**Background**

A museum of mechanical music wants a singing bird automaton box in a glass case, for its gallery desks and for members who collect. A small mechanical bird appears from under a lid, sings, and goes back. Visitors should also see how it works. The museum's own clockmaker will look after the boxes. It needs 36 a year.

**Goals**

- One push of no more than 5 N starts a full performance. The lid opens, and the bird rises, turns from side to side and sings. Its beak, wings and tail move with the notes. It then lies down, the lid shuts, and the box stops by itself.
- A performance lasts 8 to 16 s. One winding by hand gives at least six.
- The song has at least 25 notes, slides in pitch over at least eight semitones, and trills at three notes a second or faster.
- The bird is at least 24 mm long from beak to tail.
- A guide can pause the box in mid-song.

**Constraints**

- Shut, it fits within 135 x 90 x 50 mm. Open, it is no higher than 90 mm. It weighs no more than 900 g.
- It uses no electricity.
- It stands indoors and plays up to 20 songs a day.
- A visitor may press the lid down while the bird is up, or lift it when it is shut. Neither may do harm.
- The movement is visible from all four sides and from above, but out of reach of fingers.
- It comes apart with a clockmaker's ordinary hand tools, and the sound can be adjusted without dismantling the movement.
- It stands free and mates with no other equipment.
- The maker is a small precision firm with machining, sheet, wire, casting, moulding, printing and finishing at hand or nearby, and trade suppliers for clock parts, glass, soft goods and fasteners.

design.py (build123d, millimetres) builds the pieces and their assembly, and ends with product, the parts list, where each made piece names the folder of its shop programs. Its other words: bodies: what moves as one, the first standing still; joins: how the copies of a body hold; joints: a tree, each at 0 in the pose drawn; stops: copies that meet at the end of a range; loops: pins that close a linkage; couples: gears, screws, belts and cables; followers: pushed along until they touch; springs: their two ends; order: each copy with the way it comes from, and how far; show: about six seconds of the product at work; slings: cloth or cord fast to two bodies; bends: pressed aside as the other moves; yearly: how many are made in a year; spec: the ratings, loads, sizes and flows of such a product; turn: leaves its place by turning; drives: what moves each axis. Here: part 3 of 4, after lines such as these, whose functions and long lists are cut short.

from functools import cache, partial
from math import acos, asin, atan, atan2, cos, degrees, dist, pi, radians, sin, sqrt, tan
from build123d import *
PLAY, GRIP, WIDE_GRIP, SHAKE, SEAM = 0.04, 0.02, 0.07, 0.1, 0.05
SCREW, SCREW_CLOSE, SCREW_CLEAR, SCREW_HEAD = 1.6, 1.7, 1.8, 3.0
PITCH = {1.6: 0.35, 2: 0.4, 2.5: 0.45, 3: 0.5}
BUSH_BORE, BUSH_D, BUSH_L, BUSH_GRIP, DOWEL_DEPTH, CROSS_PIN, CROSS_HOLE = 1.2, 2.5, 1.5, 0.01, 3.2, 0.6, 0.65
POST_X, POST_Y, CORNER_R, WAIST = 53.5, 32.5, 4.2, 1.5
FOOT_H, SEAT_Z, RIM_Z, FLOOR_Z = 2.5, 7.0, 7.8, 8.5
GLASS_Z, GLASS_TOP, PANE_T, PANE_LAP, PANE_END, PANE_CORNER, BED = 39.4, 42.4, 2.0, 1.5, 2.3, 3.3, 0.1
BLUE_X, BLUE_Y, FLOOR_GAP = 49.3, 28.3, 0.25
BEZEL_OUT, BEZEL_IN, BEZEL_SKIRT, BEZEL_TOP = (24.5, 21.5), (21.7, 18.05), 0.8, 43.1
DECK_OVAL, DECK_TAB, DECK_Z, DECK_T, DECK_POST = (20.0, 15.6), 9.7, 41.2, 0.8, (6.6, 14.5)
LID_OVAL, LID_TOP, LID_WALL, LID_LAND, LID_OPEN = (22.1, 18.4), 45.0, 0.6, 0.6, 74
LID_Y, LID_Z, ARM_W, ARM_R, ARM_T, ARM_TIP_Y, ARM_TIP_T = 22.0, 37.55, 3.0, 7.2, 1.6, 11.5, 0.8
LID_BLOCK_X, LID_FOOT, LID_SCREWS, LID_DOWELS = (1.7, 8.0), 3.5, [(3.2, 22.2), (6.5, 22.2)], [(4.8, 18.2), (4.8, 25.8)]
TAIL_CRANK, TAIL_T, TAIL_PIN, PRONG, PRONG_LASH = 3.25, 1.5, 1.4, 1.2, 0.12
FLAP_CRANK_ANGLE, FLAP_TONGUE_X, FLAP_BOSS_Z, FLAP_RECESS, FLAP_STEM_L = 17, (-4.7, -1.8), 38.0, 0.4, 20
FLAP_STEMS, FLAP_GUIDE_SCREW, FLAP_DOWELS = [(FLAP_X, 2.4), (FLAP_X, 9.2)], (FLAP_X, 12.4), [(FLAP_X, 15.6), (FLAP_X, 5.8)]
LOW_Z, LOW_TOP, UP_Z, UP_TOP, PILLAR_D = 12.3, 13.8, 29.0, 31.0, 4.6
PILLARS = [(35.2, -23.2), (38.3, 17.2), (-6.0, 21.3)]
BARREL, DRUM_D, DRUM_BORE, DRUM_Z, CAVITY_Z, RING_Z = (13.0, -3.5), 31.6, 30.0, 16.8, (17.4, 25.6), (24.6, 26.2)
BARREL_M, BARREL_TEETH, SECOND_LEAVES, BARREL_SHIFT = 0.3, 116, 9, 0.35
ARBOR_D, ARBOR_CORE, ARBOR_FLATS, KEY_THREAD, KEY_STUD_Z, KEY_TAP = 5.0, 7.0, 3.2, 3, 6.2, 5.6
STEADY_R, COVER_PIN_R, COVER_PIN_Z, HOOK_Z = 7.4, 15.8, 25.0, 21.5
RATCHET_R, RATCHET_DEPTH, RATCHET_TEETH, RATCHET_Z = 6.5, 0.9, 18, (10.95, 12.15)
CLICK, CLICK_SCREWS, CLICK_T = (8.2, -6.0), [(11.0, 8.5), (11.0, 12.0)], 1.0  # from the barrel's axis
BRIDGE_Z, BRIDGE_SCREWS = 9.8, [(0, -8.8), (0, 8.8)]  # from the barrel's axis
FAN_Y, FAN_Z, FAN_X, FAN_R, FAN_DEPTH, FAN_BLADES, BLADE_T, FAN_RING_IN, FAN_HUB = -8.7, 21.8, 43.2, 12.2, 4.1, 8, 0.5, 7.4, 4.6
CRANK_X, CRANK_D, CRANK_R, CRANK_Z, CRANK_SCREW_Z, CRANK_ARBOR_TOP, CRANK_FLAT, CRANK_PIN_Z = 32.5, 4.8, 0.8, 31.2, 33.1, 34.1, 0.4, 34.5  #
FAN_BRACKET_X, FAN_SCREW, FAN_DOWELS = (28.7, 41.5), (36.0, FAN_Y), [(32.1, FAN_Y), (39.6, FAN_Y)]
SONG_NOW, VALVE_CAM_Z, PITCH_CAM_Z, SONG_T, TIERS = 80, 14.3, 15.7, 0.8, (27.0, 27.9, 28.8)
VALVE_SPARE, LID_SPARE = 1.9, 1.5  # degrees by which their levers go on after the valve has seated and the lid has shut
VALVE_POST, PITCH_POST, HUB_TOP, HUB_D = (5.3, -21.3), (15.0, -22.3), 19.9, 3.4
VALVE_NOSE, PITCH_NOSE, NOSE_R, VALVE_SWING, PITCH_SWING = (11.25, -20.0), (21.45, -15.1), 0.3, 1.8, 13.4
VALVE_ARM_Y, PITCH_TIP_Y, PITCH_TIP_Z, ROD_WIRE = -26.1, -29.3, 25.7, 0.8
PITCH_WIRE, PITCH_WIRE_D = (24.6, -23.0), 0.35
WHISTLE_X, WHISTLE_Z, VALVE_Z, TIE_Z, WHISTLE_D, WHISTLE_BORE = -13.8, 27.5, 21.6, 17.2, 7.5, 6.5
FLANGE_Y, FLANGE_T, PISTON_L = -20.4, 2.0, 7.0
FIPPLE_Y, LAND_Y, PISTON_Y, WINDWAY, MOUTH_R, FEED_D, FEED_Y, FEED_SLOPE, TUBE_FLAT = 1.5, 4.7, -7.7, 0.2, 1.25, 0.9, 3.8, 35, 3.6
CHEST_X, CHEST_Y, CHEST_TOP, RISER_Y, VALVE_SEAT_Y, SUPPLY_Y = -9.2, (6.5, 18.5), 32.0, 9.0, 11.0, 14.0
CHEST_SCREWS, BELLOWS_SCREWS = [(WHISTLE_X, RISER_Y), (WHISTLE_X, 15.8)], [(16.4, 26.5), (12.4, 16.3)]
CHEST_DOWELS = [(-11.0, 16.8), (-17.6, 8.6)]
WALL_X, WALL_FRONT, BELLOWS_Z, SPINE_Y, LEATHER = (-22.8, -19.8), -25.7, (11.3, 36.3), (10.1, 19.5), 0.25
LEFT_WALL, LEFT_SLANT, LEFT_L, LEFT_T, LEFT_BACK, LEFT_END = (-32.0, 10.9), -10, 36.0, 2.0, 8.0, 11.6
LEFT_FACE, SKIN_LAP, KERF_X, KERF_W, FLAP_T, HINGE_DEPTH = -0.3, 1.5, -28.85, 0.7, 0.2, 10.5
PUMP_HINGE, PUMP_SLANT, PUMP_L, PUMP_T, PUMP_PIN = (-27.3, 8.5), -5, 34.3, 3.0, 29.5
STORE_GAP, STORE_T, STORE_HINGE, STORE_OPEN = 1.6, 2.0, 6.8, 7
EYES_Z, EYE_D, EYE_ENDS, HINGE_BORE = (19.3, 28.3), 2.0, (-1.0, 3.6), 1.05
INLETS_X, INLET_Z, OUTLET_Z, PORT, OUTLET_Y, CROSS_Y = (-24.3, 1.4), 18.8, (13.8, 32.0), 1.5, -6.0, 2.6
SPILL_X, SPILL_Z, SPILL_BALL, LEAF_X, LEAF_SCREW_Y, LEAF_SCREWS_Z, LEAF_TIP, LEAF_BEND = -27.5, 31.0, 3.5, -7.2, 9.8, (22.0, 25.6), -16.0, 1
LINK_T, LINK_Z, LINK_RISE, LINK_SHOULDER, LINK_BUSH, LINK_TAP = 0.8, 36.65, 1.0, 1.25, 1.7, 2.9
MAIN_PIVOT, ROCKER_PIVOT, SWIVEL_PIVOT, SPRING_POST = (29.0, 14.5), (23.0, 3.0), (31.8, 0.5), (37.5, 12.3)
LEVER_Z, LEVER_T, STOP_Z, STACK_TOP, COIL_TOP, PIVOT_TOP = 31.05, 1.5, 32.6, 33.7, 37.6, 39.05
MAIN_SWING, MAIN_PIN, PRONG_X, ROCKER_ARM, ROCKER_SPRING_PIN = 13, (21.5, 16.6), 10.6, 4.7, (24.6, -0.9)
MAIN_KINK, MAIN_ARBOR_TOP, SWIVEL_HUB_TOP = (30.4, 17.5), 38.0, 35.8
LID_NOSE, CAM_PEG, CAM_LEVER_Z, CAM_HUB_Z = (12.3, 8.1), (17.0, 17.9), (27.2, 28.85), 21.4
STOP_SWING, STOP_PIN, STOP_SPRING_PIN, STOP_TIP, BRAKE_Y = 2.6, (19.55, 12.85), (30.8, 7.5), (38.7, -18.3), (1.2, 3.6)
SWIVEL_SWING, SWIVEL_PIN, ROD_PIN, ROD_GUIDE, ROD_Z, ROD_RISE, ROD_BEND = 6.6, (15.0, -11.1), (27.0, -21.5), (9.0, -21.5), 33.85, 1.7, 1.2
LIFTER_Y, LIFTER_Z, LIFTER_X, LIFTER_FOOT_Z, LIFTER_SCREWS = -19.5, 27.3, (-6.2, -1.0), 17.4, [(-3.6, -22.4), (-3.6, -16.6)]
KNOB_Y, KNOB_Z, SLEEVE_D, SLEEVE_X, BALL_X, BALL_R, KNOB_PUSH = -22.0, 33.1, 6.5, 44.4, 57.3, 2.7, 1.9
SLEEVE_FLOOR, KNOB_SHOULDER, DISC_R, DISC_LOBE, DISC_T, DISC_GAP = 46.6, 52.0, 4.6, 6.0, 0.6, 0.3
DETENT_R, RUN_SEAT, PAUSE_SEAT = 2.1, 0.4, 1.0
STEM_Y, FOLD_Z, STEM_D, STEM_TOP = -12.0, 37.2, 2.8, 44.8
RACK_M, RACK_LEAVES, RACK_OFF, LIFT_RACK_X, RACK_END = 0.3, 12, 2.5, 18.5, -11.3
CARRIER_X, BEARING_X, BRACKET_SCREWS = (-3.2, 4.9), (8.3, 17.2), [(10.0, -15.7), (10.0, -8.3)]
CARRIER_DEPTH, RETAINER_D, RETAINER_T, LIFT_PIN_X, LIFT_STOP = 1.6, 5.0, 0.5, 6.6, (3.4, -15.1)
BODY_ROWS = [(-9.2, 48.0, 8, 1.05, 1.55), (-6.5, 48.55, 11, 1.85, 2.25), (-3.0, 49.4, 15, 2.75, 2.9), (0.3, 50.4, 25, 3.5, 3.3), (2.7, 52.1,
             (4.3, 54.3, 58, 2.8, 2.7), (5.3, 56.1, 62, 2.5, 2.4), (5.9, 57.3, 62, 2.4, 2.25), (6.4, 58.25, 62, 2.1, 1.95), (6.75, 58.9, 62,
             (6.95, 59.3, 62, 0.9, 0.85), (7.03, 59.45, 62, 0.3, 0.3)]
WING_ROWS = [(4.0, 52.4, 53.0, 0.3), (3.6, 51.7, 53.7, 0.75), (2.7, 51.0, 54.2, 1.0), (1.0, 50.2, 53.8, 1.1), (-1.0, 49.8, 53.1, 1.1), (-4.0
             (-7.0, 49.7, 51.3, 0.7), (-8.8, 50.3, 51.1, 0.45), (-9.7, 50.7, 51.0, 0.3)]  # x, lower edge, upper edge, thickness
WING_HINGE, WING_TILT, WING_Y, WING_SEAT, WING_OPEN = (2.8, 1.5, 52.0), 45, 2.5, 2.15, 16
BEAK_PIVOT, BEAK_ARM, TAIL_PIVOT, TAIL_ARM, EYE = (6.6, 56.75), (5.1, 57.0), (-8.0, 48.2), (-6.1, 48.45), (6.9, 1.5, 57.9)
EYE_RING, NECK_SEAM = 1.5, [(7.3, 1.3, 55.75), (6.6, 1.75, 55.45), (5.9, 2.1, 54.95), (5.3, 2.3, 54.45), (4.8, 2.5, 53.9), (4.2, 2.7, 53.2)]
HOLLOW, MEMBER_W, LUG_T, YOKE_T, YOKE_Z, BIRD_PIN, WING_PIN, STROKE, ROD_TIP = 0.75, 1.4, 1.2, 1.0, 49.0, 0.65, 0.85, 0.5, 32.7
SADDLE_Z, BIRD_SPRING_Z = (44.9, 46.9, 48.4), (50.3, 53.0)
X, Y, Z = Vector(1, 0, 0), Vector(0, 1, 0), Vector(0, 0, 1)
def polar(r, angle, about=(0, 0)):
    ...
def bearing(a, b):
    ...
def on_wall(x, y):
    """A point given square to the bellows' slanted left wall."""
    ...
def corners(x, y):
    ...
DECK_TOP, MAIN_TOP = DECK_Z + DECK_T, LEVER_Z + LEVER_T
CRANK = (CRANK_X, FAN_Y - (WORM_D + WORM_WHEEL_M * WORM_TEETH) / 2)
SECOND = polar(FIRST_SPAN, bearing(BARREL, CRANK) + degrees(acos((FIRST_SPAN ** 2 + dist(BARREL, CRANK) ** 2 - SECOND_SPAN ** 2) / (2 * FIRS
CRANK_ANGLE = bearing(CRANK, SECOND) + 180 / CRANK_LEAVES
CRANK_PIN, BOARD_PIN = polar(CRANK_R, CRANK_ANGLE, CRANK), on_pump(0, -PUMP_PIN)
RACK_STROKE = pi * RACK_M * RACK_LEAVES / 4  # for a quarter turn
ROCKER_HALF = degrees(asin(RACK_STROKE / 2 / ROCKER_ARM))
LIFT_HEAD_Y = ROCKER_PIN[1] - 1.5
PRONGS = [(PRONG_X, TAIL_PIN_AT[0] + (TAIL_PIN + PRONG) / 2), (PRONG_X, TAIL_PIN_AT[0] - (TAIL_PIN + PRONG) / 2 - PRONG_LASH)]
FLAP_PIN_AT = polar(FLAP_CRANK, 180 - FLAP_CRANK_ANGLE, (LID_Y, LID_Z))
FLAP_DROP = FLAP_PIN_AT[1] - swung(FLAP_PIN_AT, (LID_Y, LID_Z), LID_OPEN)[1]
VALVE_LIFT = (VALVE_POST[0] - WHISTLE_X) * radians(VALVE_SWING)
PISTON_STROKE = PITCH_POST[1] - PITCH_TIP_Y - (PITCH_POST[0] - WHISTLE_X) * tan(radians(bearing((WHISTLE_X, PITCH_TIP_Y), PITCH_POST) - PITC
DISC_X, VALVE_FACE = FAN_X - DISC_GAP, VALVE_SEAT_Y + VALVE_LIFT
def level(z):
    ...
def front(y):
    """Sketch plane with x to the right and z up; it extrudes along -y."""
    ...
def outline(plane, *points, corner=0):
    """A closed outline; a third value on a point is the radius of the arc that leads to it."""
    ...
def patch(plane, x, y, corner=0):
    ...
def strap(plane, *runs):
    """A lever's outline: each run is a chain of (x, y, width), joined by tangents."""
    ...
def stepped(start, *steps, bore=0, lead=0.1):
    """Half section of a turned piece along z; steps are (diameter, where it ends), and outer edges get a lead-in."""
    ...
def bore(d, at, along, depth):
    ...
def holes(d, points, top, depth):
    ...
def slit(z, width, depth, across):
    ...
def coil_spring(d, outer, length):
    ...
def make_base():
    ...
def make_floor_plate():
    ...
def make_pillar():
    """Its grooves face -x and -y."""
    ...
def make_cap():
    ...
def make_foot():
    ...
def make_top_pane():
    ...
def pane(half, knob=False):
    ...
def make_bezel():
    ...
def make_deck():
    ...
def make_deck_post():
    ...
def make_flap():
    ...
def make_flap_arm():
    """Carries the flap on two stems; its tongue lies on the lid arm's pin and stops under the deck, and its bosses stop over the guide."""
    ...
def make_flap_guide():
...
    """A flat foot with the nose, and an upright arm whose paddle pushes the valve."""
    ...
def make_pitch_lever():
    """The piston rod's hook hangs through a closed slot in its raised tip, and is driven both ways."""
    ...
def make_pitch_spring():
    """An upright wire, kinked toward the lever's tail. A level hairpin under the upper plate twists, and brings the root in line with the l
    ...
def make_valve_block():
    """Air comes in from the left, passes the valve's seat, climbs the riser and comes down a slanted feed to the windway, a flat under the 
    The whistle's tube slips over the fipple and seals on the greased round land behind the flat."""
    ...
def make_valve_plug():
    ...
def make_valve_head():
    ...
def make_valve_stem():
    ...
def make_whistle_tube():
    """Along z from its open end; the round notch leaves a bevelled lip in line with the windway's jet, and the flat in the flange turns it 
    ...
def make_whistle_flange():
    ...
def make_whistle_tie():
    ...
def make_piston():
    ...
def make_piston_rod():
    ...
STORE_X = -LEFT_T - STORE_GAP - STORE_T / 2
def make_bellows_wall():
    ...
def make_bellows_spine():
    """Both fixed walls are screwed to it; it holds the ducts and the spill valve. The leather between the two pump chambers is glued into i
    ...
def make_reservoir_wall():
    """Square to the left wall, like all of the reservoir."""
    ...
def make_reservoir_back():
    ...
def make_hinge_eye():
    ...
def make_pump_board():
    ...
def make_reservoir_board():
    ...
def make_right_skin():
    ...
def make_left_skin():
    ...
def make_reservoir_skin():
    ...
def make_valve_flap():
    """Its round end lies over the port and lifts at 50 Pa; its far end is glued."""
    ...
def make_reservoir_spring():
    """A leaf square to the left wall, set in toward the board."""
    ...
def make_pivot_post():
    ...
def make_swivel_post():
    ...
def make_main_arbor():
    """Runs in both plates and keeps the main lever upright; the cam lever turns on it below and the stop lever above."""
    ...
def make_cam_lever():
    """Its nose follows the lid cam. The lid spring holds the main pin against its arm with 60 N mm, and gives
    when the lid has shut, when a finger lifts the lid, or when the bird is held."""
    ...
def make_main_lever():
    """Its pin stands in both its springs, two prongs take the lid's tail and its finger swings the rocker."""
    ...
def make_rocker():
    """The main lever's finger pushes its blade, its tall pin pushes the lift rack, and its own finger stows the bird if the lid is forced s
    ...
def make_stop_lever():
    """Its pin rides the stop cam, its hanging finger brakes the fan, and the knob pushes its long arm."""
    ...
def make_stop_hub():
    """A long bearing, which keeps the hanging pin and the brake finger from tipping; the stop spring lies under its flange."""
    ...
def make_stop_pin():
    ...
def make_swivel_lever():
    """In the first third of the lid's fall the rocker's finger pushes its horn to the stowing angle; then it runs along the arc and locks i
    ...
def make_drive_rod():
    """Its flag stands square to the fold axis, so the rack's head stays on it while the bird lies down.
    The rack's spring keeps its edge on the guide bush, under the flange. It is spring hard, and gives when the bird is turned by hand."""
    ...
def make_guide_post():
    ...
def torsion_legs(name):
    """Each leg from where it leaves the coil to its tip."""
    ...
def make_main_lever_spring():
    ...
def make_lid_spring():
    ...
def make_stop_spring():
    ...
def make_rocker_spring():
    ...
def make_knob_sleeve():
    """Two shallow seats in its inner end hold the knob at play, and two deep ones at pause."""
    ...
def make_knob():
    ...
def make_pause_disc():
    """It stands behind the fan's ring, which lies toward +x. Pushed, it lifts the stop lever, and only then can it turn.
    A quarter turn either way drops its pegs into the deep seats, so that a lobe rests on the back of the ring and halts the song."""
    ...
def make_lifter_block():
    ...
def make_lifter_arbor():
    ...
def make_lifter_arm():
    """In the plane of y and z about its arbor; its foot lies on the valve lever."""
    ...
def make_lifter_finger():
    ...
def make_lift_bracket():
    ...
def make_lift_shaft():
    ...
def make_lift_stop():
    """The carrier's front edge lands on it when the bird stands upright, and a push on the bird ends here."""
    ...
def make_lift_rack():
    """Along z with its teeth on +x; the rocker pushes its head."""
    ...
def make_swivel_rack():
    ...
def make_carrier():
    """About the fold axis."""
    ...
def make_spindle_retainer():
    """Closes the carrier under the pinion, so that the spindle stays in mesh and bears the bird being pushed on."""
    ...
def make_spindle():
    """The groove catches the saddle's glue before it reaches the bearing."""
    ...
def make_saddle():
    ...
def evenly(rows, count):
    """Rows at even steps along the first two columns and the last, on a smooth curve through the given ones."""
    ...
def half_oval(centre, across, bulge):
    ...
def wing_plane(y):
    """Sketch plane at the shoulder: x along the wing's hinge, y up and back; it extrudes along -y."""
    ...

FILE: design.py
@cache
def make_left_shell():
    hinge = wing_plane(WING_HINGE[1])
    with BuildPart() as p:
        loft([half_oval((x, 0, z), (-deep * sin(radians(slope)), 0, deep * cos(radians(slope))), (0, wide, 0)) for x, z, slope, deep, wide in evenly(BODY_ROWS, 28)])
        rump, throat = (-6, 48.25, 2.3), (5.2, 56.7, 2.65)
        extrude(strap(front(YOKE_T / 2 + SEAM), [rump, (-3, 49.3, 1.8), (0, 49.5, 2.4), (2.6, 52.1, 3.1), (4.0, 54.4, 1.7), throat]), 1, mode=Mode.SUBTRACT)  # guides the yoke
        extrude(strap(front(HOLLOW), [(-10, 48.0, 2.6), (-8, 48.2, 1.7), rump], [throat, (6.6, 56.8, 1.7), (9.5, 56.3, 2.2)],
                      [(0, 50.5, 1.7), (0, 52.52, 1.7)], [(7.7, 57.95, 1.6), (9.5, 57.95, 1.6)], [(7.7, 57.2, 1.6), (9.5, 57.2, 1.6)]), 1, mode=Mode.SUBTRACT)
        extrude(patch(front(STEM_D / 2 + 0.02), (-3.5, 1.8), (45, SADDLE_Z[2] + 0.02), 0.8), 2, mode=Mode.SUBTRACT)
        extrude(strap(front(4), [(2.1, 52.5, 4.6), (-3, 51.2, 4.6), (-9, 50.7, 3)]), 4 - WING_SEAT, mode=Mode.SUBTRACT)
        extrude(strap(wing_plane(4), [(0, -0.5, 1.55), (0, 0.6, 1.55)]), 5, mode=Mode.SUBTRACT)
        for x, z in (BEAK_PIVOT, TAIL_PIVOT):
            bore(BIRD_PIN, (x, 0, z), Y, 1.1)
        bore(WING_PIN, hinge.origin + hinge.x_dir * 2, -hinge.x_dir, 10)
        bore(1.05, (EYE[0], EYE[1] - 0.5, EYE[2]), Y, 2)
        bore(EYE_RING, (EYE[0], EYE[1] + SEAM, EYE[2]), Y, 2)
        aside = (Vector(NECK_SEAM[-1]) - NECK_SEAM[0]).cross(Y).normalized() * tan(radians(30))
        add(Solid.make_loft([Wire.make_polygon([q, Y + q + aside, Y + q - aside]) for q in NECK_SEAM], ruled=True), mode=Mode.SUBTRACT)  # engraved, not a parting
    return p.part


def mirrored(piece):
    with BuildPart() as p:
        add(mirror(piece, Plane.XZ, mode=Mode.PRIVATE))
    return p.part


def make_right_shell():
    return mirrored(make_left_shell())


@cache
def make_left_wing():
    """As it lies shut."""
    with BuildPart() as p:
        loft([half_oval((x, WING_Y, (low + high) / 2), (0, 0, (high - low) / 2), (0, thick, 0)) for x, low, high, thick in evenly(WING_ROWS, 20)])
    return p.part


def make_wing_lug():
    """About the wing's hinge; +x carries the wing, and the finger on -x lies between the yoke's jaws."""
    out, half = WING_Y - WING_HINGE[1], 0.7
    with BuildPart() as p:
        extrude(outline(level(0), (out, -half), (out, half), (-0.4, half), (-0.75, 0.3), (-1.45, 0.3), (-1.45, -0.3), (-0.75, -0.3), (-0.4, -half)), LUG_T / 2, both=True)
        holes(WING_PIN, [(0, 0)], LUG_T, 2 * LUG_T)
    return p.part


def make_right_wing():
    return mirrored(make_left_wing())


def beak_taper(tip):
    return outline(level(55), (4, -MEMBER_W / 2), (8.3, -MEMBER_W / 2), (tip, -0.15), (tip, 0.15), (8.3, MEMBER_W / 2), (4, MEMBER_W / 2))


def make_upper_beak():
    with BuildPart() as p:
        extrude(outline(front(1), (7.4, 57.5), (11, 57.5), (11, 57.7), (8.3, 58.72, -5), (7.7, 58.72), (7.4, 58.5)), 2)
        extrude(beak_taper(11), 5, mode=Mode.INTERSECT)
    return p.part


def make_lower_beak():
    with BuildPart() as p:
        extrude(strap(front(1), [(*BEAK_ARM, 0.7), (5.7, 56.9, 0.7), (*BEAK_PIVOT, 1.35), (8.1, 56.4, 1.0), (10.2, 55.9, 0.3)]), 2)
        extrude(beak_taper(10.35), 5, mode=Mode.INTERSECT)
        bore(BIRD_PIN, (BEAK_PIVOT[0], -1, BEAK_PIVOT[1]), Y, 2)
    return p.part


def make_tail():
    with BuildPart() as p:
        extrude(strap(front(1.6), [(*TAIL_ARM, 0.7), (-7, 48.35, 0.7), (*TAIL_PIVOT, 1.35), (-10, 47.65, 0.9), (-15.2, 46.25, 0.5)]), 3.2)
        for hand in (-1, 1):
            extrude(patch(level(45), (-9.75, 0), (hand * MEMBER_W / 2, hand * 2)), 5, mode=Mode.SUBTRACT)
        bore(BIRD_PIN, (TAIL_PIVOT[0], -1, TAIL_PIVOT[1]), Y, 2)
    return p.part


def make_yoke():
    """Its spring presses it on the arms of tail, wings and beak and shuts them; lifted by the push rod, it lets beak and tail drop open, and its lower jaw spreads the wings."""
    face, slant, (tx, tz), (bx, bz) = front(YOKE_T / 2), wing_plane(YOKE_T / 2), TAIL_ARM, BEAK_ARM
    with BuildPart() as p:
        extrude(strap(face, [(tx + 1.1, tz + 0.5, 0.8), (-3.4, 49.5, 0.9), (0, YOKE_Z + 0.65, 1.3), (1.15, 50.0, 0.8), (1.65, 51.4, 0.8)], [(3.4, 53.7, 0.8), (4.1, 54.7, 0.8), (bx - 0.8, bz - 0.6, 0.6)],
                      [(0, 50, 0.6), (0, 50.8, 0.6)]), YOKE_T)
        extrude(patch(face, (-0.75, 0.6), (YOKE_Z, BIRD_SPRING_Z[0])), YOKE_T)
        extrude(patch(face, (tx - 0.35, tx + 1.1), (tz + 0.35, tz + 0.8), 0.2), YOKE_T)
        extrude(outline(face, (bx - 1.0, bz - 0.7), (bx - 0.52, bz - 0.7), (bx - 0.52, bz + 0.35), (bx + 0.3, bz + 0.35), (bx + 0.3, bz + 0.8), (bx - 0.55, bz + 0.8), (bx - 1.0, bz + 0.2)), YOKE_T)
        extrude(patch(slant, (-1.3, 1.6), (0.2, 1.2), 0.4), YOKE_T)
        extrude(patch(slant, (-1.3, 0.5), (-0.55, 0.7), 0.2), YOKE_T)
        extrude(patch(slant, (-0.8, 1.2), (-0.05, 0.69)), YOKE_T, mode=Mode.SUBTRACT)
        extrude(patch(face, (0.3, 0.8), (BIRD_SPRING_Z[0], BIRD_SPRING_Z[1])), YOKE_T, mode=Mode.SUBTRACT)
        extrude(patch(face, (-0.32, 0.32), (YOKE_Z - 1, YOKE_Z + 0.7)), YOKE_T, mode=Mode.SUBTRACT)
    return p.part


def make_push_rod():
    with BuildPart() as p:
        revolve(stepped(ROD_TIP, (0.6, YOKE_Z + 0.7)), Axis.Z)
    return p.part


# Coil springs: wire, outside, fitted length, free length, coils
SPRINGS = {"valve": (0.2, 2.8, CHEST_Y[1] - 2 - VALVE_FACE - 1, 6.0, 9), "rack": (0.2, 2.7, CARRIER_X[0] - RACK_END - 0.6, 12.8, 15),
           "bird": (0.1, 1.4, BIRD_SPRING_Z[1] - BIRD_SPRING_Z[0], 4.6, 8), "push": (0.3, 2.8, KNOB_SHOULDER - SLEEVE_FLOOR, 8.5, 7),
           "lift": (0.25, 2.7, LIFT_HEAD_Y - STEM_Y - 5, 18.4, 20)}


def make_valve_spring():
    return coil_spring(*SPRINGS["valve"][:3])


def make_rack_spring():
    return coil_spring(*SPRINGS["rack"][:3])


def make_lift_spring():
    return coil_spring(*SPRINGS["lift"][:3])


def make_bird_spring():
    return coil_spring(*SPRINGS["bird"][:3])


def make_push_spring():
    return coil_spring(*SPRINGS["push"][:3])


# ---- Standard parts ----

def cheese_screw(length):
    """ISO 1207 M1.6."""
    with BuildPart() as p:
        revolve(stepped(-length, (SCREW, 0), (SCREW_HEAD, 1.1)), Axis.Z)
        slit(1.1, 0.4, 0.5, 2)
    return p.part


def sunk_screw(d, head, length):
    """Slotted countersunk screw, ISO 2009 or a watch screw with a small head."""
    with BuildPart() as p:
        revolve(outline(Plane.XZ, (0, 0), (0, -length), (d / 2 - 0.1, -length), (d / 2, 0.1 - length), (d / 2, (d - head) / 2), (head / 2, 0)), Axis.Z)
        slit(0, 0.22 * d, 0.2 * d, head)
    return p.part


def set_screw(length):
    """ISO 4766 M1.6, its tip on z = 0."""
    with BuildPart() as p:
        revolve(stepped(0, (SCREW, length), lead=0.3), Axis.Z)
        slit(length, 0.25, 0.6, 1)
    return p.part


def dowel(d, length):
    """ISO 2338."""
    with BuildPart() as p:
        revolve(stepped(0, (d, length), lead=d / 10), Axis.Z)
    return p.part


def e_clip():
    """DIN 6799, for a groove of 1.5."""
    with BuildPart() as p:
        revolve(patch(Plane.XZ, (0.75, 2), (0, 0.4)), Axis.Z)
        extrude(outline(level(0), (0, 0.6), (0, -0.6), (2.1, -0.7), (2.1, 0.7)), 0.4, mode=Mode.SUBTRACT)
    return p.part


def ball(d):
    with BuildPart() as p:
        Sphere(d / 2)
    return p.part


# ---- Places: the layout is turned so that the fan end faces -y ----

HOME = Rot(0, 0, -90)


def w(x, y, z):
    """A point or direction of the layout in the turned box."""
    return [y, -x, z]


def at(point, z=0, turn=0):
    return HOME * Location((*point[:2], z), (0, 0, turn))


def below(point, z):
    return at(point, z) * Rot(180, 0, 0)


def along_x(y, z, x=0, turn=0):
    return HOME * Location(Plane((x, y, z), x_dir=Y, z_dir=X)) * Rot(0, 0, turn)


def along_y(x, z, y, turn=0):
    return HOME * Location(Plane((x, y, z), x_dir=X, z_dir=Y)) * Rot(0, 0, turn)


def about(origin, axis, angle):
    return Pos(origin) * Location((0, 0, 0), tuple(axis), angle) * Pos(-Vector(origin))


POSTS, WALL, BIRD = corners(POST_X, POST_Y), at(LEFT_WALL, 0, LEFT_SLANT), at((0, STEM_Y), 0, -90)
LID = HOME * about((0, LID_Y, LID_Z), X, -LID_OPEN)
BARREL_TURN, WING_AXIS = bearing(BARREL, SECOND), wing_plane(0).x_dir
SHOULDERS = [Vector(WING_HINGE[0], hand * WING_HINGE[1], WING_HINGE[2]) for hand in (1, -1)]
WINGS = [BIRD * about(q, WING_AXIS, -hand * WING_OPEN) for q, hand in zip(SHOULDERS, (1, -1))]
HINGES = [PUMP_HINGE, on_wall(STORE_X, STORE_HINGE)]
PIVOTS = [ROCKER_PIVOT, SPRING_POST]
LINK_SEATS = [(BOARD_PIN, BELLOWS_Z[1]), (ROD_PIN, ROD_Z - 0.05), (ROD_GUIDE, ROD_Z - 0.05)]
DOWELS = [*((q, LOW_Z) for q in FAN_DOWELS + CHEST_DOWELS + FLAP_DOWELS), *((q, UP_Z) for q in LID_DOWELS)]
BUSHES = [*(at(q, z) for z in (LOW_Z, UP_Z) for q in (SECOND, CRANK)), along_x(FAN_Y, FAN_Z, FAN_BRACKET_X[1] - BUSH_L)]
CROSS_PINS = [*((x, LID_Y, LID_Z, way) for x, way in SHAFT_PINS), (LIFT_PIN_X, STEM_Y, FOLD_Z, 90)]
KNOB = along_x(KNOB_Y, KNOB_Z, 0, bearing((KNOB_Y, KNOB_Z), (FAN_Y, FAN_Z)))
INLETS = [along_y(INLETS_X[0], INLET_Z, SPINE_Y[0] - FLAP_T, -90), WALL * Location(Plane((INLETS_X[1], LEFT_FACE, INLET_Z), x_dir=Z, z_dir=-Y))]
OUTLETS = [WALL * Location(Plane((-LEFT_T, y, z), x_dir=way, z_dir=-X)) for y, z, way in ((CROSS_Y, OUTLET_Z[0], Z), (OUTLET_Y, OUTLET_Z[1], -Z))]

if __name__ == "__main__":
    pillar, cap, foot, deck_post, frame_pillar, frame_foot = make_pillar(), make_cap(), make_foot(), make_deck_post(), make_frame_pillar(), make_frame_foot()
    song_post, pivot_post, rod_bush, pivot_bush, valve_flap = make_song_post(), make_pivot_post(), make_rod_bush(), make_pivot_bush(), make_valve_flap()
    wing_lug, hinge_eye, long_pane = make_wing_lug(), make_hinge_eye(), pane(POST_X)
    screw, short_screw, leaf_screw, long_screw = cheese_screw(4), cheese_screw(2.5), cheese_screw(10), cheese_screw(16)
    blue_screw, deck_screw, pivot_screw, clip, eye = sunk_screw(2, 3.8, 4), sunk_screw(SCREW, 2.6, 2.5), sunk_screw(SCREW, SCREW_HEAD, 10), e_clip(), ball(1)
    flap_stem, hinge_pin, bird_pin, wing_pin, short_pin, prong = dowel(2, FLAP_STEM_L), dowel(1, 10), dowel(0.6, 2), dowel(0.8, 4), dowel(2, 4), dowel(PRONG, 5)
    cross_pin = dowel(CROSS_PIN, 3)
    assembly = Compound(children=[
        HOME * make_base(),  # Base-1
        HOME * make_floor_plate(),  # Floor plate-1
        *[at(q, FLOOR_Z) * blue_screw for q in corners(BLUE_X, BLUE_Y)],  # Blued screw
        *[at(q, 0, 90 * k) * pillar for k, q in enumerate(POSTS)],  # Pillar
        *[at(q) * cap for q in POSTS],  # Cap
        *[at(q) * foot for q in POSTS],  # Foot
        *[at((0, y), 0, 90) * long_pane for y in (-POST_Y, POST_Y)],  # Long pane
        at((-POST_X, 0)) * pane(POST_Y),  # End pane-1
        at((POST_X, 0)) * pane(POST_Y, knob=True),  # Knob pane-1
        HOME * make_top_pane(),  # Top pane-1
        HOME * make_bezel(),  # Bezel-1
        HOME * make_deck(),  # Deck-1
        *[at(q) * deck_post for q in corners(*DECK_POST)],  # Deck post
        *[at(q, DECK_TOP) * deck_screw for q in corners(*DECK_POST)],  # Deck screw
        HOME * make_flap(),  # Flap-1
        HOME * make_flap_arm(),  # Flap arm-1
        *[at(q, DECK_Z + FLAP_RECESS - FLAP_STEM_L) * flap_stem for q in FLAP_STEMS],  # Flap stem
        HOME * make_flap_guide(),  # Flap guide-1
        below(FLAP_GUIDE_SCREW, LOW_Z) * screw,  # Flap guide screw-1

        LID * Pos(0, 0, BEZEL_TOP) * make_lid(),  # Lid-1
        LID * Pos(0, LID_Y, LID_Z) * make_lid_arm(),  # Lid arm-1
        along_x(*FLAP_PIN_AT, ARM_W / 2 - 6) * dowel(1, 6),  # Flap pin-1
        along_x(LID_Y, LID_Z) * make_lid_shaft(),  # Lid shaft-1
        along_x(LID_Y, LID_Z, LID_BLOCK_X[1] + SHAKE, TAIL_TURN) * make_lid_tail(),  # Lid tail-1
        *[along_x(y, z, x, way) * Rot(0, 90, 0) * Pos(0, 0, -1.5) * cross_pin for x, y, z, way in CROSS_PINS],  # Cross pin
        HOME * make_lid_block(),  # Lid block-1
        *[below(q, UP_Z) * screw for q in LID_SCREWS],  # Lid block screw
        HOME * make_lower_plate(),  # Lower plate-1
        HOME * make_upper_plate(),  # Upper plate-1
        *[at(q, z) * short_pin for q, z in DOWELS],  # Dowel
        *[place * pivot_bush for place in BUSHES],  # Pivot bush
        *[at(q) * frame_pillar for q in PILLARS],  # Frame pillar
        *[at(q) * frame_foot for q in PILLARS],  # Frame foot
        *[at(q, UP_TOP) * screw for q in PILLARS],  # Plate screw
        *[below(q, SEAT_Z) * screw for q in PILLARS],  # Floor screw
        at(BARREL, 0, BARREL_TURN) * make_barrel(),  # Barrel-1
        at(BARREL) * make_control_cam(),  # Control cam-1
        at(BARREL) * make_valve_cam(),  # Valve cam-1
        at(BARREL) * make_pitch_cam(),  # Pitch cam-1
        at(from_barrel(phase_pin(STEADY_R))) * make_steady_pin(),  # Steady pin-1
        at(from_barrel(phase_pin(COVER_PIN_R)), COVER_PIN_Z) * dowel(0.8, 2),  # Cover pin-1
        at(BARREL, HOOK_Z, BARREL_TURN) * Rot(0, -90, 0) * make_spring_hook(),  # Spring hook-1
        at(BARREL, 0, BARREL_TURN) * make_barrel_arbor(),  # Barrel arbor-1
        at(BARREL, 0, BARREL_TURN) * make_mainspring(),  # Mainspring-1
        at(BARREL) * make_ratchet(),  # Ratchet-1
        at(BARREL) * make_ratchet_bridge(),  # Ratchet bridge-1
        *[below(from_barrel(q), BRIDGE_Z) * screw for q in BRIDGE_SCREWS],  # Bridge screw
        at(from_barrel(CLICK)) * make_click(),  # Click-1
        at(from_barrel(CLICK)) * make_click_stud(),  # Click stud-1
        at(BARREL) * make_click_spring(),  # Click spring-1
        *[below(from_barrel(q), LOW_Z - CLICK_T) * short_screw for q in CLICK_SCREWS],  # Click spring screw
        at(BARREL) * make_key(),  # Key-1
        at(SECOND, 0, bearing(SECOND, BARREL) + 180 / SECOND_LEAVES) * make_second_arbor(),  # Second arbor-1
        at(SECOND, 0, bearing(SECOND, CRANK)) * make_second_wheel(),  # Second wheel-1
        at(CRANK, 0, CRANK_ANGLE) * make_crank_arbor(),  # Crank arbor-1
        at(CRANK, FAN_Z, 90) * make_worm_wheel(),  # Worm wheel-1
        along_x(FAN_Y, FAN_Z, CRANK_X, 180) * make_worm(),  # Worm-1
        HOME * make_fan_bracket(),  # Fan bracket-1
        below(FAN_SCREW, LOW_Z) * screw,  # Fan bracket screw-1
        along_x(FAN_Y, FAN_Z, FAN_BRACKET_X[0]) * make_jewel(),  # Jewel-1
        along_x(FAN_Y, FAN_Z, FAN_X) * make_fan(),  # Fan-1
        at(CRANK, 0, CRANK_ANGLE) * make_crank(),  # Crank-1
        at(CRANK, CRANK_SCREW_Z, CRANK_ANGLE) * Rot(0, -90, 0) * Pos(0, 0, CRANK_FLAT) * set_screw(2),  # Crank screw-1
        at(CRANK_PIN) * make_crank_pin(),  # Crank pin-1
        HOME * make_pump_link(),  # Pump link-1
        at(*LINK_SEATS[0]) * make_link_bush(),  # Link bush-1
        *[at(q, z) * rod_bush for q, z in LINK_SEATS[1:]],  # Rod bush
        *[at(q, z + LINK_BUSH) * screw for q, z in LINK_SEATS],  # Link screw
        *[at(q) * song_post for q in (VALVE_POST, PITCH_POST)],  # Song post
        *[at(q, z, -90) * clip for q, z in ((VALVE_POST, HUB_TOP + 0.15), (PITCH_POST, HUB_TOP + 0.15), (MAIN_PIVOT, CAM_HUB_Z - 0.45))],  # Clip
        at(VALVE_POST) * make_valve_hub(),  # Valve hub-1
        at(VALVE_POST) * make_valve_lever(),  # Valve lever-1
        at(PITCH_POST) * make_pitch_hub(),  # Pitch hub-1
        at(PITCH_POST) * make_pitch_lever(),  # Pitch lever-1
        at(PITCH_WIRE) * make_pitch_spring(),  # Pitch spring-1
        HOME * make_valve_block(),  # Valve block-1
        *[below(q, LOW_Z) * screw for q in CHEST_SCREWS],  # Valve block screw
        along_y(WHISTLE_X, VALVE_Z, CHEST_Y[1] - 2) * make_valve_plug(),  # Valve plug-1
        along_y(WHISTLE_X, VALVE_Z, VALVE_FACE) * make_valve_head(),  # Valve head-1
        along_y(WHISTLE_X, VALVE_Z, VALVE_ARM_Y) * make_valve_stem(),  # Valve stem-1
        along_y(WHISTLE_X, VALVE_Z, VALVE_FACE + 1) * make_valve_spring(),  # Valve spring-1
        along_y(WHISTLE_X, WHISTLE_Z, FLANGE_Y) * make_whistle_tube(),  # Whistle tube-1
        along_y(WHISTLE_X, TIE_Z, FLANGE_Y) * make_whistle_tie(),  # Whistle tie-1
        at((WHISTLE_X, FLANGE_Y + FLANGE_T)) * Rot(90, 0, 0) * make_whistle_flange(),  # Whistle flange-1
        along_y(WHISTLE_X, TIE_Z, FLANGE_Y) * Rot(180, 0, 0) * screw,  # Whistle screw-1
        along_y(WHISTLE_X, WHISTLE_Z, PISTON_Y - PISTON_L) * make_piston(),  # Piston-1
        at((WHISTLE_X, 0), WHISTLE_Z) * make_piston_rod(),  # Piston rod-1
        HOME * make_bellows_spine(),  # Bellows spine-1
        HOME * make_bellows_wall(),  # Bellows wall-1
        WALL * make_reservoir_wall(),  # Reservoir wall-1
        WALL * make_reservoir_back(),  # Reservoir back-1
        *[at(q, z, turn) * Rot(-90, 0, 0) * hinge_eye for q, turn in zip(HINGES, (PUMP_SLANT, LEFT_SLANT)) for z in EYES_Z],  # Hinge eye
        *[along_x(y, z, CHEST_X) * long_screw for y, z in BELLOWS_SCREWS],  # Bellows screw
        at(PUMP_HINGE, 0, PUMP_SLANT) * make_pump_board(),  # Pump board-1
        at(HINGES[1], 0, LEFT_SLANT) * make_reservoir_board(),  # Reservoir board-1
        *[at(q, z) * hinge_pin for q in HINGES for z in (BELLOWS_Z[0] + 0.3, BELLOWS_Z[1] - 10.3)],  # Board pin
        HOME * make_right_skin(),  # Right skin-1
        WALL * make_left_skin(),  # Left skin-1
        WALL * make_reservoir_skin(),  # Reservoir skin-1
        *[place * valve_flap for place in INLETS + OUTLETS],  # Valve flap
        at((SPILL_X, SUPPLY_Y), SPILL_Z + sqrt(SPILL_BALL ** 2 - PORT ** 2) / 2) * ball(SPILL_BALL),  # Spill ball-1
        along_y(SPILL_X, BELLOWS_Z[1] - 1.1, SPINE_Y[0] + 0.1) * dowel(1, 8),  # Spill pin-1
        WALL * make_reservoir_spring(),  # Reservoir spring-1
        *[WALL * Location(Plane((LEAF_X - 0.3, LEAF_SCREW_Y, z), z_dir=-X)) * leaf_screw for z in LEAF_SCREWS_Z],  # Reservoir spring screw
        *[at(q) * pivot_post for q in PIVOTS],  # Pivot post
        at(SWIVEL_PIVOT) * make_swivel_post(),  # Swivel post-1
        *[at(q, PIVOT_TOP) * pivot_screw for q in (*PIVOTS, SWIVEL_PIVOT)],  # Pivot screw
        at(MAIN_PIVOT) * make_main_arbor(),  # Main arbor-1
        at(MAIN_PIVOT, MAIN_ARBOR_TOP) * screw,  # Main arbor screw-1
        at(MAIN_PIVOT) * make_cam_lever(),  # Cam lever-1
        at(MAIN_PIVOT) * make_lid_spring(),  # Lid spring-1
        at(MAIN_PIVOT) * make_main_lever(),  # Main lever-1
        at(MAIN_PIN, PIVOT_TOP - 14) * dowel(2, 14),  # Main pin-1
        *[at(q, LEVER_Z) * prong for q in PRONGS],  # Prong
        at(SPRING_POST) * make_main_lever_spring(),  # Main lever spring-1
        at(ROCKER_PIVOT) * make_rocker(),  # Rocker-1
        at(ROCKER_PIVOT) * make_rocker_spring(),  # Rocker spring-1
        at(MAIN_PIVOT) * make_stop_lever(),  # Stop lever-1
        at(MAIN_PIVOT) * make_stop_hub(),  # Stop hub-1
        at(STOP_PIN) * make_stop_pin(),  # Stop pin-1
        at(STOP_SPRING_PIN, STOP_Z) * short_pin,  # Lever pin-1
        at(MAIN_PIVOT) * make_stop_spring(),  # Stop spring-1
        at(SWIVEL_PIVOT) * make_swivel_lever(),  # Swivel lever-1
        at(SWIVEL_PIN, TIERS[1] + SHAKE) * short_pin,  # Lever pin-2
        HOME * make_drive_rod(),  # Drive rod-1
        at(ROD_GUIDE) * make_guide_post(),  # Guide post-1
        KNOB * make_knob_sleeve(),  # Knob sleeve-1
        KNOB * make_knob(),  # Knob-1
        KNOB * make_pause_disc(),  # Pause disc-1
        along_x(KNOB_Y, KNOB_Z, SLEEVE_FLOOR) * make_push_spring(),  # Push spring-1
        HOME * make_lifter_block(),  # Lifter block-1
        *[at(q, UP_TOP) * screw for q in LIFTER_SCREWS],  # Lifter block screw
        along_x(LIFTER_Y, LIFTER_Z) * make_lifter_arbor(),  # Lifter arbor-1
        along_x(LIFTER_Y, LIFTER_Z, LIFTER_X[0] - 1 - SHAKE) * make_lifter_arm(),  # Lifter arm-1
        along_x(LIFTER_Y, LIFTER_Z, LIFTER_X[1] + SHAKE) * make_lifter_finger(),  # Lifter finger-1
        HOME * make_lift_bracket(),  # Lift bracket-1
        *[at(q, UP_TOP + 2.2) * screw for q in BRACKET_SCREWS],  # Lift bracket screw
        along_x(STEM_Y, FOLD_Z) * make_lift_shaft(),  # Lift shaft-1
        at(LIFT_STOP) * make_lift_stop(),  # Lift stop-1
        along_y(LIFT_RACK_X, FOLD_Z - RACK_OFF, STEM_Y, -90) * make_lift_rack(),  # Lift rack-1
        along_y(LIFT_RACK_X, FOLD_Z - RACK_OFF, STEM_Y + 5) * make_lift_spring(),  # Lift spring-1
        at((0, STEM_Y), FOLD_Z) * make_carrier(),  # Carrier-1
        at((0, STEM_Y), FOLD_Z) * make_spindle_retainer(),  # Spindle retainer-1
        along_x(STEM_Y + RACK_OFF, FOLD_Z, 0, 180) * make_swivel_rack(),  # Swivel rack-1
        along_x(STEM_Y + RACK_OFF, FOLD_Z, RACK_END + 0.6) * make_rack_spring(),  # Rack spring-1
        BIRD * make_spindle(),  # Spindle-1
        BIRD * make_saddle(),  # Saddle-1
        BIRD * make_left_shell(),  # Left shell-1
        BIRD * make_right_shell(),  # Right shell-1
        WINGS[0] * make_left_wing(),  # Left wing-1
        WINGS[1] * make_right_wing(),  # Right wing-1
        *[wing * Location(Plane(q, x_dir=(0, q.Y, 0), z_dir=WING_AXIS)) * wing_lug for wing, q in zip(WINGS, SHOULDERS)],  # Wing lug
        *[BIRD * Location(Plane(q - WING_AXIS * 2, z_dir=WING_AXIS)) * wing_pin for q in SHOULDERS],  # Wing pin
        BIRD * make_upper_beak(),  # Upper beak-1
        BIRD * make_lower_beak(),  # Lower beak-1
        BIRD * make_tail(),  # Tail-1
        *[BIRD * Location(Plane((x, -1, z), z_dir=Y)) * bird_pin for x, z in (BEAK_PIVOT, TAIL_PIVOT)],  # Bird pin
        *[BIRD * Pos(EYE[0], hand * EYE[1], EYE[2]) * eye for hand in (1, -1)],  # Eye
        BIRD * make_yoke(),  # Yoke-1
        BIRD * make_push_rod(),  # Push rod-1
        BIRD * Pos(0, 0, BIRD_SPRING_Z[0]) * make_bird_spring(),  # Bird spring-1
    ])


# ---- Product ----

def copies(*names):
    """Names of copies."""
    return [f"{name}-{k + 1}" for entry in names for name, count in [entry if isinstance(entry, tuple) else (entry, 1)] for k in range(count)]


def made(material, finish, *names, **words):
    return {name: {"folder": name.lower().replace(" ", "_"), "material": material, "finish": finish, **({"threads": THREADS[name]} if name in THREADS else {}), **words} for name in names}


def thread(d, start, end, male=False):
    return {"male": male, "d": d, "pitch": PITCH[d], "from": list(start), "to": list(end)}


def upright_thread(d, point, low, high, male=False):
    return thread(d, (*point, low), (*point, high), male)


def bought(what, *names, **words):
    return {name: {"bought": what, **words} for name in names}


def screws(what, d, start, length, *names, finish="steel"):
    return bought(what, *names, material="steel C45", finish=finish, threads=[upright_thread(d, (0, 0), -start, -length, True)])


def hinge(name, point, axis, span=None, on="frame", **words):
    return {"name": name, "type": "hinge", "on": on, "moves": name, "at": w(*point), "axis": w(*axis), **({"range": span} if span else {}), **words}


def upright(name, point, z, span=None, **words):
    return hinge(name, (*point, z), Z, span, **words)


def slide(name, point, axis, span, on="frame", **words):
    return {**hinge(name, point, axis, span, on, **words), "type": "slide"}


def member(name, point, axis, span):
    """A hinge in the bird, given in the bird's own directions."""
    x, y, z = point
    return hinge(name, (y, STEM_Y - x, z), (axis.Y, -axis.X, axis.Z), span, on="bird")


def follower(joint, own, other, toward):
    return {"joint": joint, "between": [own, other], "toward": toward}


def spring(copy, first, start, second, end):
    return {"copy": copy, "from": [first, w(*start)], "to": [second, w(*end)]}


def leg_tips(name, post):
    return [(post[0] + x, post[1] + y, z) for x, y, z in (leg[-1] for leg in torsion_legs(name))]


def put(names, way=None, travel=60, **words):
    """A step of assembly; the way it comes from is one direction or a list of moves."""
    names = [names] if isinstance(names, str) else names
    route = {} if way is None else {"path": [w(*move) for move in way]} if isinstance(way, list) else {"from": w(*way), "travel": travel}
    return {"put": [name if name[0] == "@" or name[-1].isdigit() else f"{name}-1" for name in names], **route, **words}


def group(name, *steps):
    return {"group": name, "steps": list(steps)}


def swing_in(point, angle):
    return {"at": w(*point, 0), "axis": [0, 0, 1], "angle": angle}


ROSE, GREEN, BRIGHT = "#e6b095 metal", "#1d6e5a anodised metal", "nickel"
GLASS = {"material": "glass", "finish": "clear"}
RACK_RATIO = radians(RACK_M * RACK_LEAVES / 2)
BIRD_WAY, OUTWARD, FORWARD = (0, WING_AXIS.X, -WING_AXIS.Z), (*polar(1, LEFT_SLANT + 180), 0), (*polar(1, LEFT_SLANT - 90), 0)
PUMP_WAY = (*polar(1, PUMP_SLANT - 90), 0)

THREADS = {
    "Cap": [upright_thread(2.5, (0, 0), GLASS_TOP - 4.4, GLASS_TOP - 1, True)],
    "Foot": [upright_thread(2.5, (0, 0), SEAT_Z - 0.4, SEAT_Z + 4.5, True)],
    "Pillar": [upright_thread(2.5, (0, 0), SEAT_Z, SEAT_Z + 5.5), upright_thread(2.5, (0, 0), GLASS_TOP - 5.4, GLASS_TOP)],
    "Barrel arbor": [upright_thread(KEY_THREAD, (0, 0), KEY_STUD_Z, RATCHET_Z[0] - 1.1, True)],
    "Key": [upright_thread(KEY_THREAD, (0, 0), RATCHET_Z[0] - KEY_TAP, RATCHET_Z[0])],
}

product = {
    "name": "Singing bird box",
    "yearly": 36,
    "pieces": {
        **made("brass C360", ROSE, "Base", "Pillar", "Cap", "Foot", "Bezel", "Lid arm", "Flap arm", "Carrier", "Saddle"),
        **made("brass C260", ROSE, "Floor plate", "Deck", "Flap", "Lid"),
        **made("brass C260", BRIGHT, "Lower plate", "Upper plate"),
        **made("brass C360", BRIGHT, "Deck post", "Frame pillar", "Frame foot", "Flap guide", "Lid block", "Barrel", "Control cam", "Valve cam", "Pitch cam", "Second wheel", "Fan bracket", "Crank",
               "Valve hub", "Pitch hub", "Valve block", "Valve plug", "Valve head", "Whistle tube", "Whistle tie", "Whistle flange", "Piston", "Guide post", "Lifter block", "Lift bracket", "Knob sleeve",
               "Hinge eye", "Ratchet bridge", "Stop hub", "Lift stop", "Spindle retainer"),
        **made("phosphor bronze", "bronze", "Worm wheel"),
        **made("hardened shaft steel", "steel", "Barrel arbor", "Lid shaft", "Lifter arbor", "Song post", "Click stud", "Link bush", "Rod bush", "Pivot post", "Swivel post", "Stop pin", "Main arbor",
               "Crank pin"),
        **made("mild steel S235", "steel", "Spring hook", set=True),
        **made("stainless steel 420", "stainless steel", "Second arbor", "Crank arbor", "Worm", "Lift shaft", "Lift rack", "Swivel rack", "Spindle", "Drive rod"),
        **made("stainless steel 303", "stainless steel", "Key", "Lid tail", "Rocker", "Swivel lever", "Cam lever", "Knob", "Pause disc"),
        **made("stainless steel 304", "stainless steel", "Main lever", "Pump link", "Valve lever", "Pitch lever", "Stop lever", "Lifter arm", "Lifter finger", "Yoke", "Piston rod", "Valve stem", "Push rod",
               "Steady pin"),
        **made("spring steel", "steel", "Ratchet", "Click", "Valve spring", "Rack spring", "Lift spring", "Bird spring", "Push spring"),
        **made("spring steel", "steel", "Click spring", "Pitch spring", "Main lever spring", "Lid spring", "Stop spring", "Rocker spring", "Reservoir spring", flexible=True),
        **made("aluminium 6061-T6", "aluminium", "Fan", "Bellows spine", "Bellows wall", "Reservoir wall", "Reservoir back", "Pump board", "Reservoir board"),
        **made("leather", "#1d7a66 leather", "Right skin", "Left skin", "Reservoir skin"),
        **made("rubber", "black rubber", "Valve flap"),
        **made("titanium grade 2", GREEN, "Left shell", "Right shell", "Left wing", "Right wing", "Wing lug", "Tail", "Upper beak", "Lower beak"),
        **bought("polished glass 110 x 68 x 3, ground to drawing within 0.05", "Top pane", **GLASS),
        **bought("polished glass 102.4 x 32.3 x 2, ground within 0.05", "Long pane", **GLASS),
        **bought("polished glass 60.4 x 32.3 x 2, ground within 0.05", "End pane", **GLASS),
        **bought("polished glass 60.4 x 32.3 x 2, ground within 0.05, drilled 6.6", "Knob pane", **GLASS),
        **bought("clock mainspring 8 x 0.25 x 1330, hole end", "Mainspring", material="spring steel", finish="blackened steel", flexible=True),
        **bought("bronze clock bush 1.2 x 2.5 x 1.5 with oil sink", "Pivot bush", material="phosphor bronze", finish="bronze"),
        **bought("ruby cup jewel 1.2 x 1.2 with a 0.7 cup", "Jewel", material="glass", finish="#a01030 plastic"),
        **screws("slotted countersunk screw ISO 2009 M2 x 4, blued", 2, 0.9, 4, "Blued screw", finish="#1f4f8f metal"),
        **screws("watch screw M1.6 x 2.5, conical head 2.6", SCREW, 0.5, 2.5, "Deck screw", finish=ROSE),
        **screws("slotted cheese head screw ISO 1207 M1.6 x 4", SCREW, 0, 4, "Plate screw", "Floor screw", "Flap guide screw", "Lid block screw", "Fan bracket screw", "Valve block screw",
                 "Lifter block screw", "Lift bracket screw", "Link screw", "Bridge screw", "Whistle screw", "Main arbor screw"),
        **screws("slotted set screw ISO 4766 M1.6 x 2", SCREW, 0, -2, "Crank screw"),
        **screws("slotted countersunk screw ISO 2009 M1.6 x 10", SCREW, 0.7, 10, "Pivot screw"),
        **screws("slotted cheese head screw ISO 1207 M1.6 x 2.5", SCREW, 0, 2.5, "Click spring screw"),
        **screws("slotted cheese head screw ISO 1207 M1.6 x 10", SCREW, 0, 10, "Reservoir spring screw"),
        **screws("slotted cheese head screw ISO 1207 M1.6 x 16", SCREW, 0, 16, "Bellows screw"),
        **bought("ISO2338 2x20", "Flap stem"), **bought("ISO2338 2x14", "Main pin"), **bought("ISO2338 2x4", "Lever pin", "Dowel"), **bought("ISO2338 0.8x2", "Cover pin"),
        **bought("ISO2338 1x10", "Board pin"), **bought("ISO2338 1x8", "Spill pin"), **bought("ISO2338 1x6", "Flap pin"), **bought("ISO2338 0.8x4", "Wing pin"),
        **bought("ISO2338 0.6x3", "Cross pin"), **bought("ISO2338 1.2x5", "Prong"), **bought("ISO2338 0.6x2", "Bird pin"),
        **bought("DIN6799 1.5", "Clip"), **bought("BALL 3.5", "Spill ball"), **bought("BALL 1", "Eye", finish="blackened steel"),
    },
    # There are no electrics and no cables: the mainspring in its barrel drives everything
    "drives": [{"joint": "barrel", "by": copies("Mainspring", "Barrel"), "rated": 0.089, "peak": 0.16, "speed": 360 / 14}],
    "bodies": {
        "frame": copies("Base"),
        "arbor": copies("Barrel arbor", "Ratchet", "Key"),
        "click": copies("Click"),
        "barrel": copies("Barrel", "Control cam", "Valve cam", "Pitch cam", "Steady pin", "Cover pin", "Spring hook"),
        "second": copies("Second arbor", "Second wheel"),
        "crank": copies("Crank arbor", "Worm wheel", "Crank", "Crank screw", "Crank pin"),
        "fan": copies("Worm", "Fan"),
        "pump link": copies("Pump link"),
        "pump": copies("Pump board", "Link bush", "Link screw"),
        "reservoir": copies("Reservoir board"),
        "valve lever": copies("Valve lever", "Valve hub"),
        "valve": copies("Valve stem", "Valve head"),
        "pitch lever": copies("Pitch lever", "Pitch hub"),
        "piston": copies("Piston", "Piston rod"),
        "cam lever": copies("Cam lever"),
        "main lever": [*copies("Main lever", "Main arbor", "Main arbor screw", "Main pin", ("Prong", 2)), "Clip-3"],
        "lid": copies("Lid", "Lid arm", "Lid shaft", "Lid tail", "Flap pin", ("Cross pin", 2)),
        "flap": copies("Flap", "Flap arm", ("Flap stem", 2)),
        "rocker": copies("Rocker"),
        "lift rack": copies("Lift rack", "Lift spring"),
        "lift": [*copies("Carrier", "Lift shaft", "Spindle retainer"), "Cross pin-3"],
        "stop lever": copies("Stop lever", "Stop hub", "Stop pin", "Lever pin"),
        "swivel lever": ["Swivel lever-1", "Lever pin-2", "Rod bush-1", "Link screw-2"],
        "drive rod": copies("Drive rod"),
        "swivel rack": copies("Swivel rack", "Rack spring"),
        "bird": copies("Spindle", "Saddle", "Left shell", "Right shell", "Upper beak", ("Wing pin", 2), ("Bird pin", 2), ("Eye", 2), "Bird spring"),
        "lifter": copies("Lifter arbor", "Lifter arm", "Lifter finger"),
        "yoke": copies("Yoke", "Push rod"),
        "beak": copies("Lower beak"),
        "tail": copies("Tail"),
        "left wing": ["Left wing-1", "Wing lug-1"],
        "right wing": ["Right wing-1", "Wing lug-2"],
        "knob": copies("Knob", "Pause disc"),
    },
    # The link screws and the crank screw are set with thread locker, and the screw that plugs the riser with thread sealant; neither is listed
    # Pivots, cam tracks and the worm are oiled with clock oil as they go in
    "joins": [
        *([*copies(a, b), "press"] for a, b in [
            ("Control cam", "Barrel"), ("Valve cam", "Barrel"), ("Pitch cam", "Barrel"), ("Second wheel", "Second arbor"), ("Worm wheel", "Crank arbor"),
            ("Main lever", "Main arbor"), ("Stop hub", "Stop lever"), ("Lift stop", "Upper plate"), ("Valve hub", "Valve lever"), ("Pitch hub", "Pitch lever"), ("Valve plug", "Valve block"),
            ("Lid shaft", "Lid arm"), ("Lid shaft", "Lid tail"), ("Main pin", "Main lever"), ("Stop pin", "Stop lever"), ("Lever pin", "Stop lever"),
            ("Click stud", "Lower plate"), ("Guide post", "Upper plate"), ("Pause disc", "Knob"), ("Lifter arm", "Lifter arbor"), ("Lifter finger", "Lifter arbor"), ("Lift shaft", "Carrier")]),
        ["Spring hook-1", "Barrel-1", "stake"], ["Lever pin-2", "Swivel lever-1", "press"], ["Wing lug-1", "Left wing-1", "braze"], ["Wing lug-2", "Right wing-1", "braze"],
        *([copy, "Lower plate-1", "press"] for copy in copies(("Song post", 2), ("Frame pillar", 3), ("Pivot bush", 2), ("Dowel", 6))),
        *([f"Frame foot-{k}", f"Frame pillar-{k}", "press"] for k in (1, 2, 3)),
        *([copy, "Upper plate-1", "press"] for copy in (*copies(("Deck post", 4)), "Pivot bush-3", "Pivot bush-4", "Dowel-7", "Dowel-8")),
        ["Pivot bush-5", "Fan bracket-1", "press"],
        *([*copies(a, b), "solder"] for a, b in [("Lid", "Lid arm"), ("Flap", "Flap arm"), ("Whistle flange", "Whistle tube"), ("Whistle tie", "Valve block")]),
        *([*copies(a, b), "glue"] for a, b in [
            ("Bezel", "Top pane"), ("Jewel", "Fan bracket"), ("Knob sleeve", "Knob pane"), ("Steady pin", "Barrel"), ("Flap pin", "Lid arm"), ("Valve head", "Valve stem"), ("Piston", "Piston rod"),
            ("Pitch spring", "Upper plate"), ("Spill pin", "Bellows spine"), ("Left shell", "Saddle"), ("Right shell", "Saddle"), ("Left shell", "Right shell"), ("Upper beak", "Left shell"),
            ("Push rod", "Yoke"), ("Right skin", "Bellows wall"), ("Left skin", "Reservoir wall"), ("Reservoir skin", "Reservoir wall"), ("Bellows wall", "Bellows spine"),
            ("Reservoir wall", "Bellows spine"), ("Reservoir back", "Reservoir wall"), ("Right skin", "Bellows spine"), ("Left skin", "Bellows spine"), ("Reservoir skin", "Reservoir back"),
            ("Valve block", "Bellows wall"), ("Saddle", "Spindle"), ("Cover pin", "Barrel"), ("Fan", "Worm"), ("Crank pin", "Crank"), ("Spindle retainer", "Carrier"), ("Left skin", "Right skin")]),
        *([copy, hub, "glue"] for copy, hub in zip(copies(("Cross pin", 3)), copies("Lid arm", "Lid tail", "Carrier"))),
        *([copy, "Main lever-1", "solder"] for copy in copies(("Prong", 2))),
        ["Right skin-1", "Pump board-1", "glue"], ["Reservoir skin-1", "Reservoir board-1", "glue"],
        *([copy, "Flap arm-1", "press"] for copy in copies(("Flap stem", 2))),
        *([f"Valve flap-{k}", "Bellows spine-1" if k < 3 else "Reservoir wall-1", "glue"] for k in (1, 2, 3, 4)),
        *([f"Hinge eye-{k}", "Bellows spine-1" if k < 3 else "Reservoir back-1", "glue"] for k in (1, 2, 3, 4)),
        *([f"Board pin-{k}", f"Hinge eye-{k}", "glue"] for k in (1, 2, 3, 4)),
        *([f"{name}-{k}", shell, "glue"] for name in ("Wing pin", "Eye") for k, shell in ((1, "Left shell-1"), (2, "Right shell-1"))),
        *([copy, "Left shell-1", "glue"] for copy in copies(("Bird pin", 2))),
    ],

    "joints": [
        upright("barrel", BARREL, DRUM_Z),
        upright("arbor", BARREL, LOW_Z, holds_by=copies("Click", "Ratchet")),
        upright("click", from_barrel(CLICK), RATCHET_Z[0], [-12, 0]),
        upright("second", SECOND, FAN_Z),
        upright("crank", CRANK, FAN_Z),
        hinge("fan", (FAN_X, FAN_Y, FAN_Z), X),
        upright("pump", PUMP_HINGE, FAN_Z, [-3, 3]),
        upright("pump link", BOARD_PIN, LINK_Z, [-5, 5], on="pump"),
        upright("reservoir", HINGES[1], FAN_Z, [-STORE_OPEN, 0], holds_by="load"),
        upright("valve lever", VALVE_POST, DRUM_Z, [0, VALVE_SWING + VALVE_SPARE]),
        slide("valve", (WHISTLE_X, VALVE_FACE, VALVE_Z), Y, [-VALVE_LIFT, 0]),
        upright("pitch lever", PITCH_POST, DRUM_Z, [-PITCH_SWING, 0]),
        slide("piston", (WHISTLE_X, PISTON_Y, WHISTLE_Z), Y, [0, PISTON_STROKE]),
        upright("cam lever", MAIN_PIVOT, CAM_LEVER_Z[0], [-MAIN_SWING - LID_SPARE, 0]),
        upright("main lever", MAIN_PIVOT, MAIN_TOP, [-MAIN_SWING, 0]),
        hinge("lid", (0, LID_Y, LID_Z), X, [0, LID_OPEN]),
        slide("flap", (*FLAP_STEMS[1], UP_Z), Z, [-FLAP_DROP, 0]),
        upright("rocker", ROCKER_PIVOT, MAIN_TOP, [0, 2 * ROCKER_HALF]),
        slide("lift rack", (LIFT_RACK_X, STEM_Y, FOLD_Z - RACK_OFF), Y, [-RACK_STROKE, 0]),
        hinge("lift", (BEARING_X[0], STEM_Y, FOLD_Z), X, [-90, 0]),
        upright("stop lever", MAIN_PIVOT, STOP_Z, [0, STOP_SWING]),
        upright("swivel lever", SWIVEL_PIVOT, MAIN_TOP, [-SWIVEL_SWING, SWIVEL_SWING]),
        upright("drive rod", ROD_PIN, ROD_Z, [-10, 12], on="swivel lever"),
        slide("swivel rack", (0, STEM_Y + RACK_OFF, FOLD_Z), X, [-RACK_STROKE, RACK_STROKE], on="lift"),
        upright("bird", (0, STEM_Y), DECK_TOP, [-90, 90], on="lift"),
        hinge("lifter", (LIFTER_X[0], LIFTER_Y, LIFTER_Z), X, [-5, 0]),
        slide("yoke", (0, STEM_Y, DECK_TOP), Z, [-STROKE, 0], on="bird"),
        member("beak", (BEAK_PIVOT[0], 0, BEAK_PIVOT[1]), Y, [-20, 0]),
        member("tail", (TAIL_PIVOT[0], 0, TAIL_PIVOT[1]), Y, [0, 16]),
        member("left wing", SHOULDERS[0], WING_AXIS, [0, WING_OPEN]),
        member("right wing", SHOULDERS[1], WING_AXIS, [-WING_OPEN, 0]),
        hinge("knob", (POST_X, KNOB_Y, KNOB_Z), X, {"slide": [-KNOB_PUSH, 0], "turn": [-180, 180]}, type="turn-slide", after={"knob.slide": -PAUSE_SEAT}, holds_by=copies("Pause disc", "Knob sleeve")),  # it turns all round, and when paused the fan's ring holds it
    ],
    "stops": [{"joint": joint, "at": end, "between": copies(*pair)} for joint, end, *pair in [
        ("knob.slide", -KNOB_PUSH, "Knob", "Knob sleeve"), ("knob.slide", 0, "Pause disc", "Knob sleeve"), ("stop lever", STOP_SWING, "Stop lever", "Fan"),
        ("lid", LID_OPEN, "Lid", "Bezel"), ("lift", 0, "Carrier", "Lift stop"), ("valve", -VALVE_LIFT, "Valve head", "Valve block")]],
    "loops": [{"between": ["pump link", "crank"], "at": w(*CRANK_PIN, LINK_Z), "axis": [0, 0, 1]}],
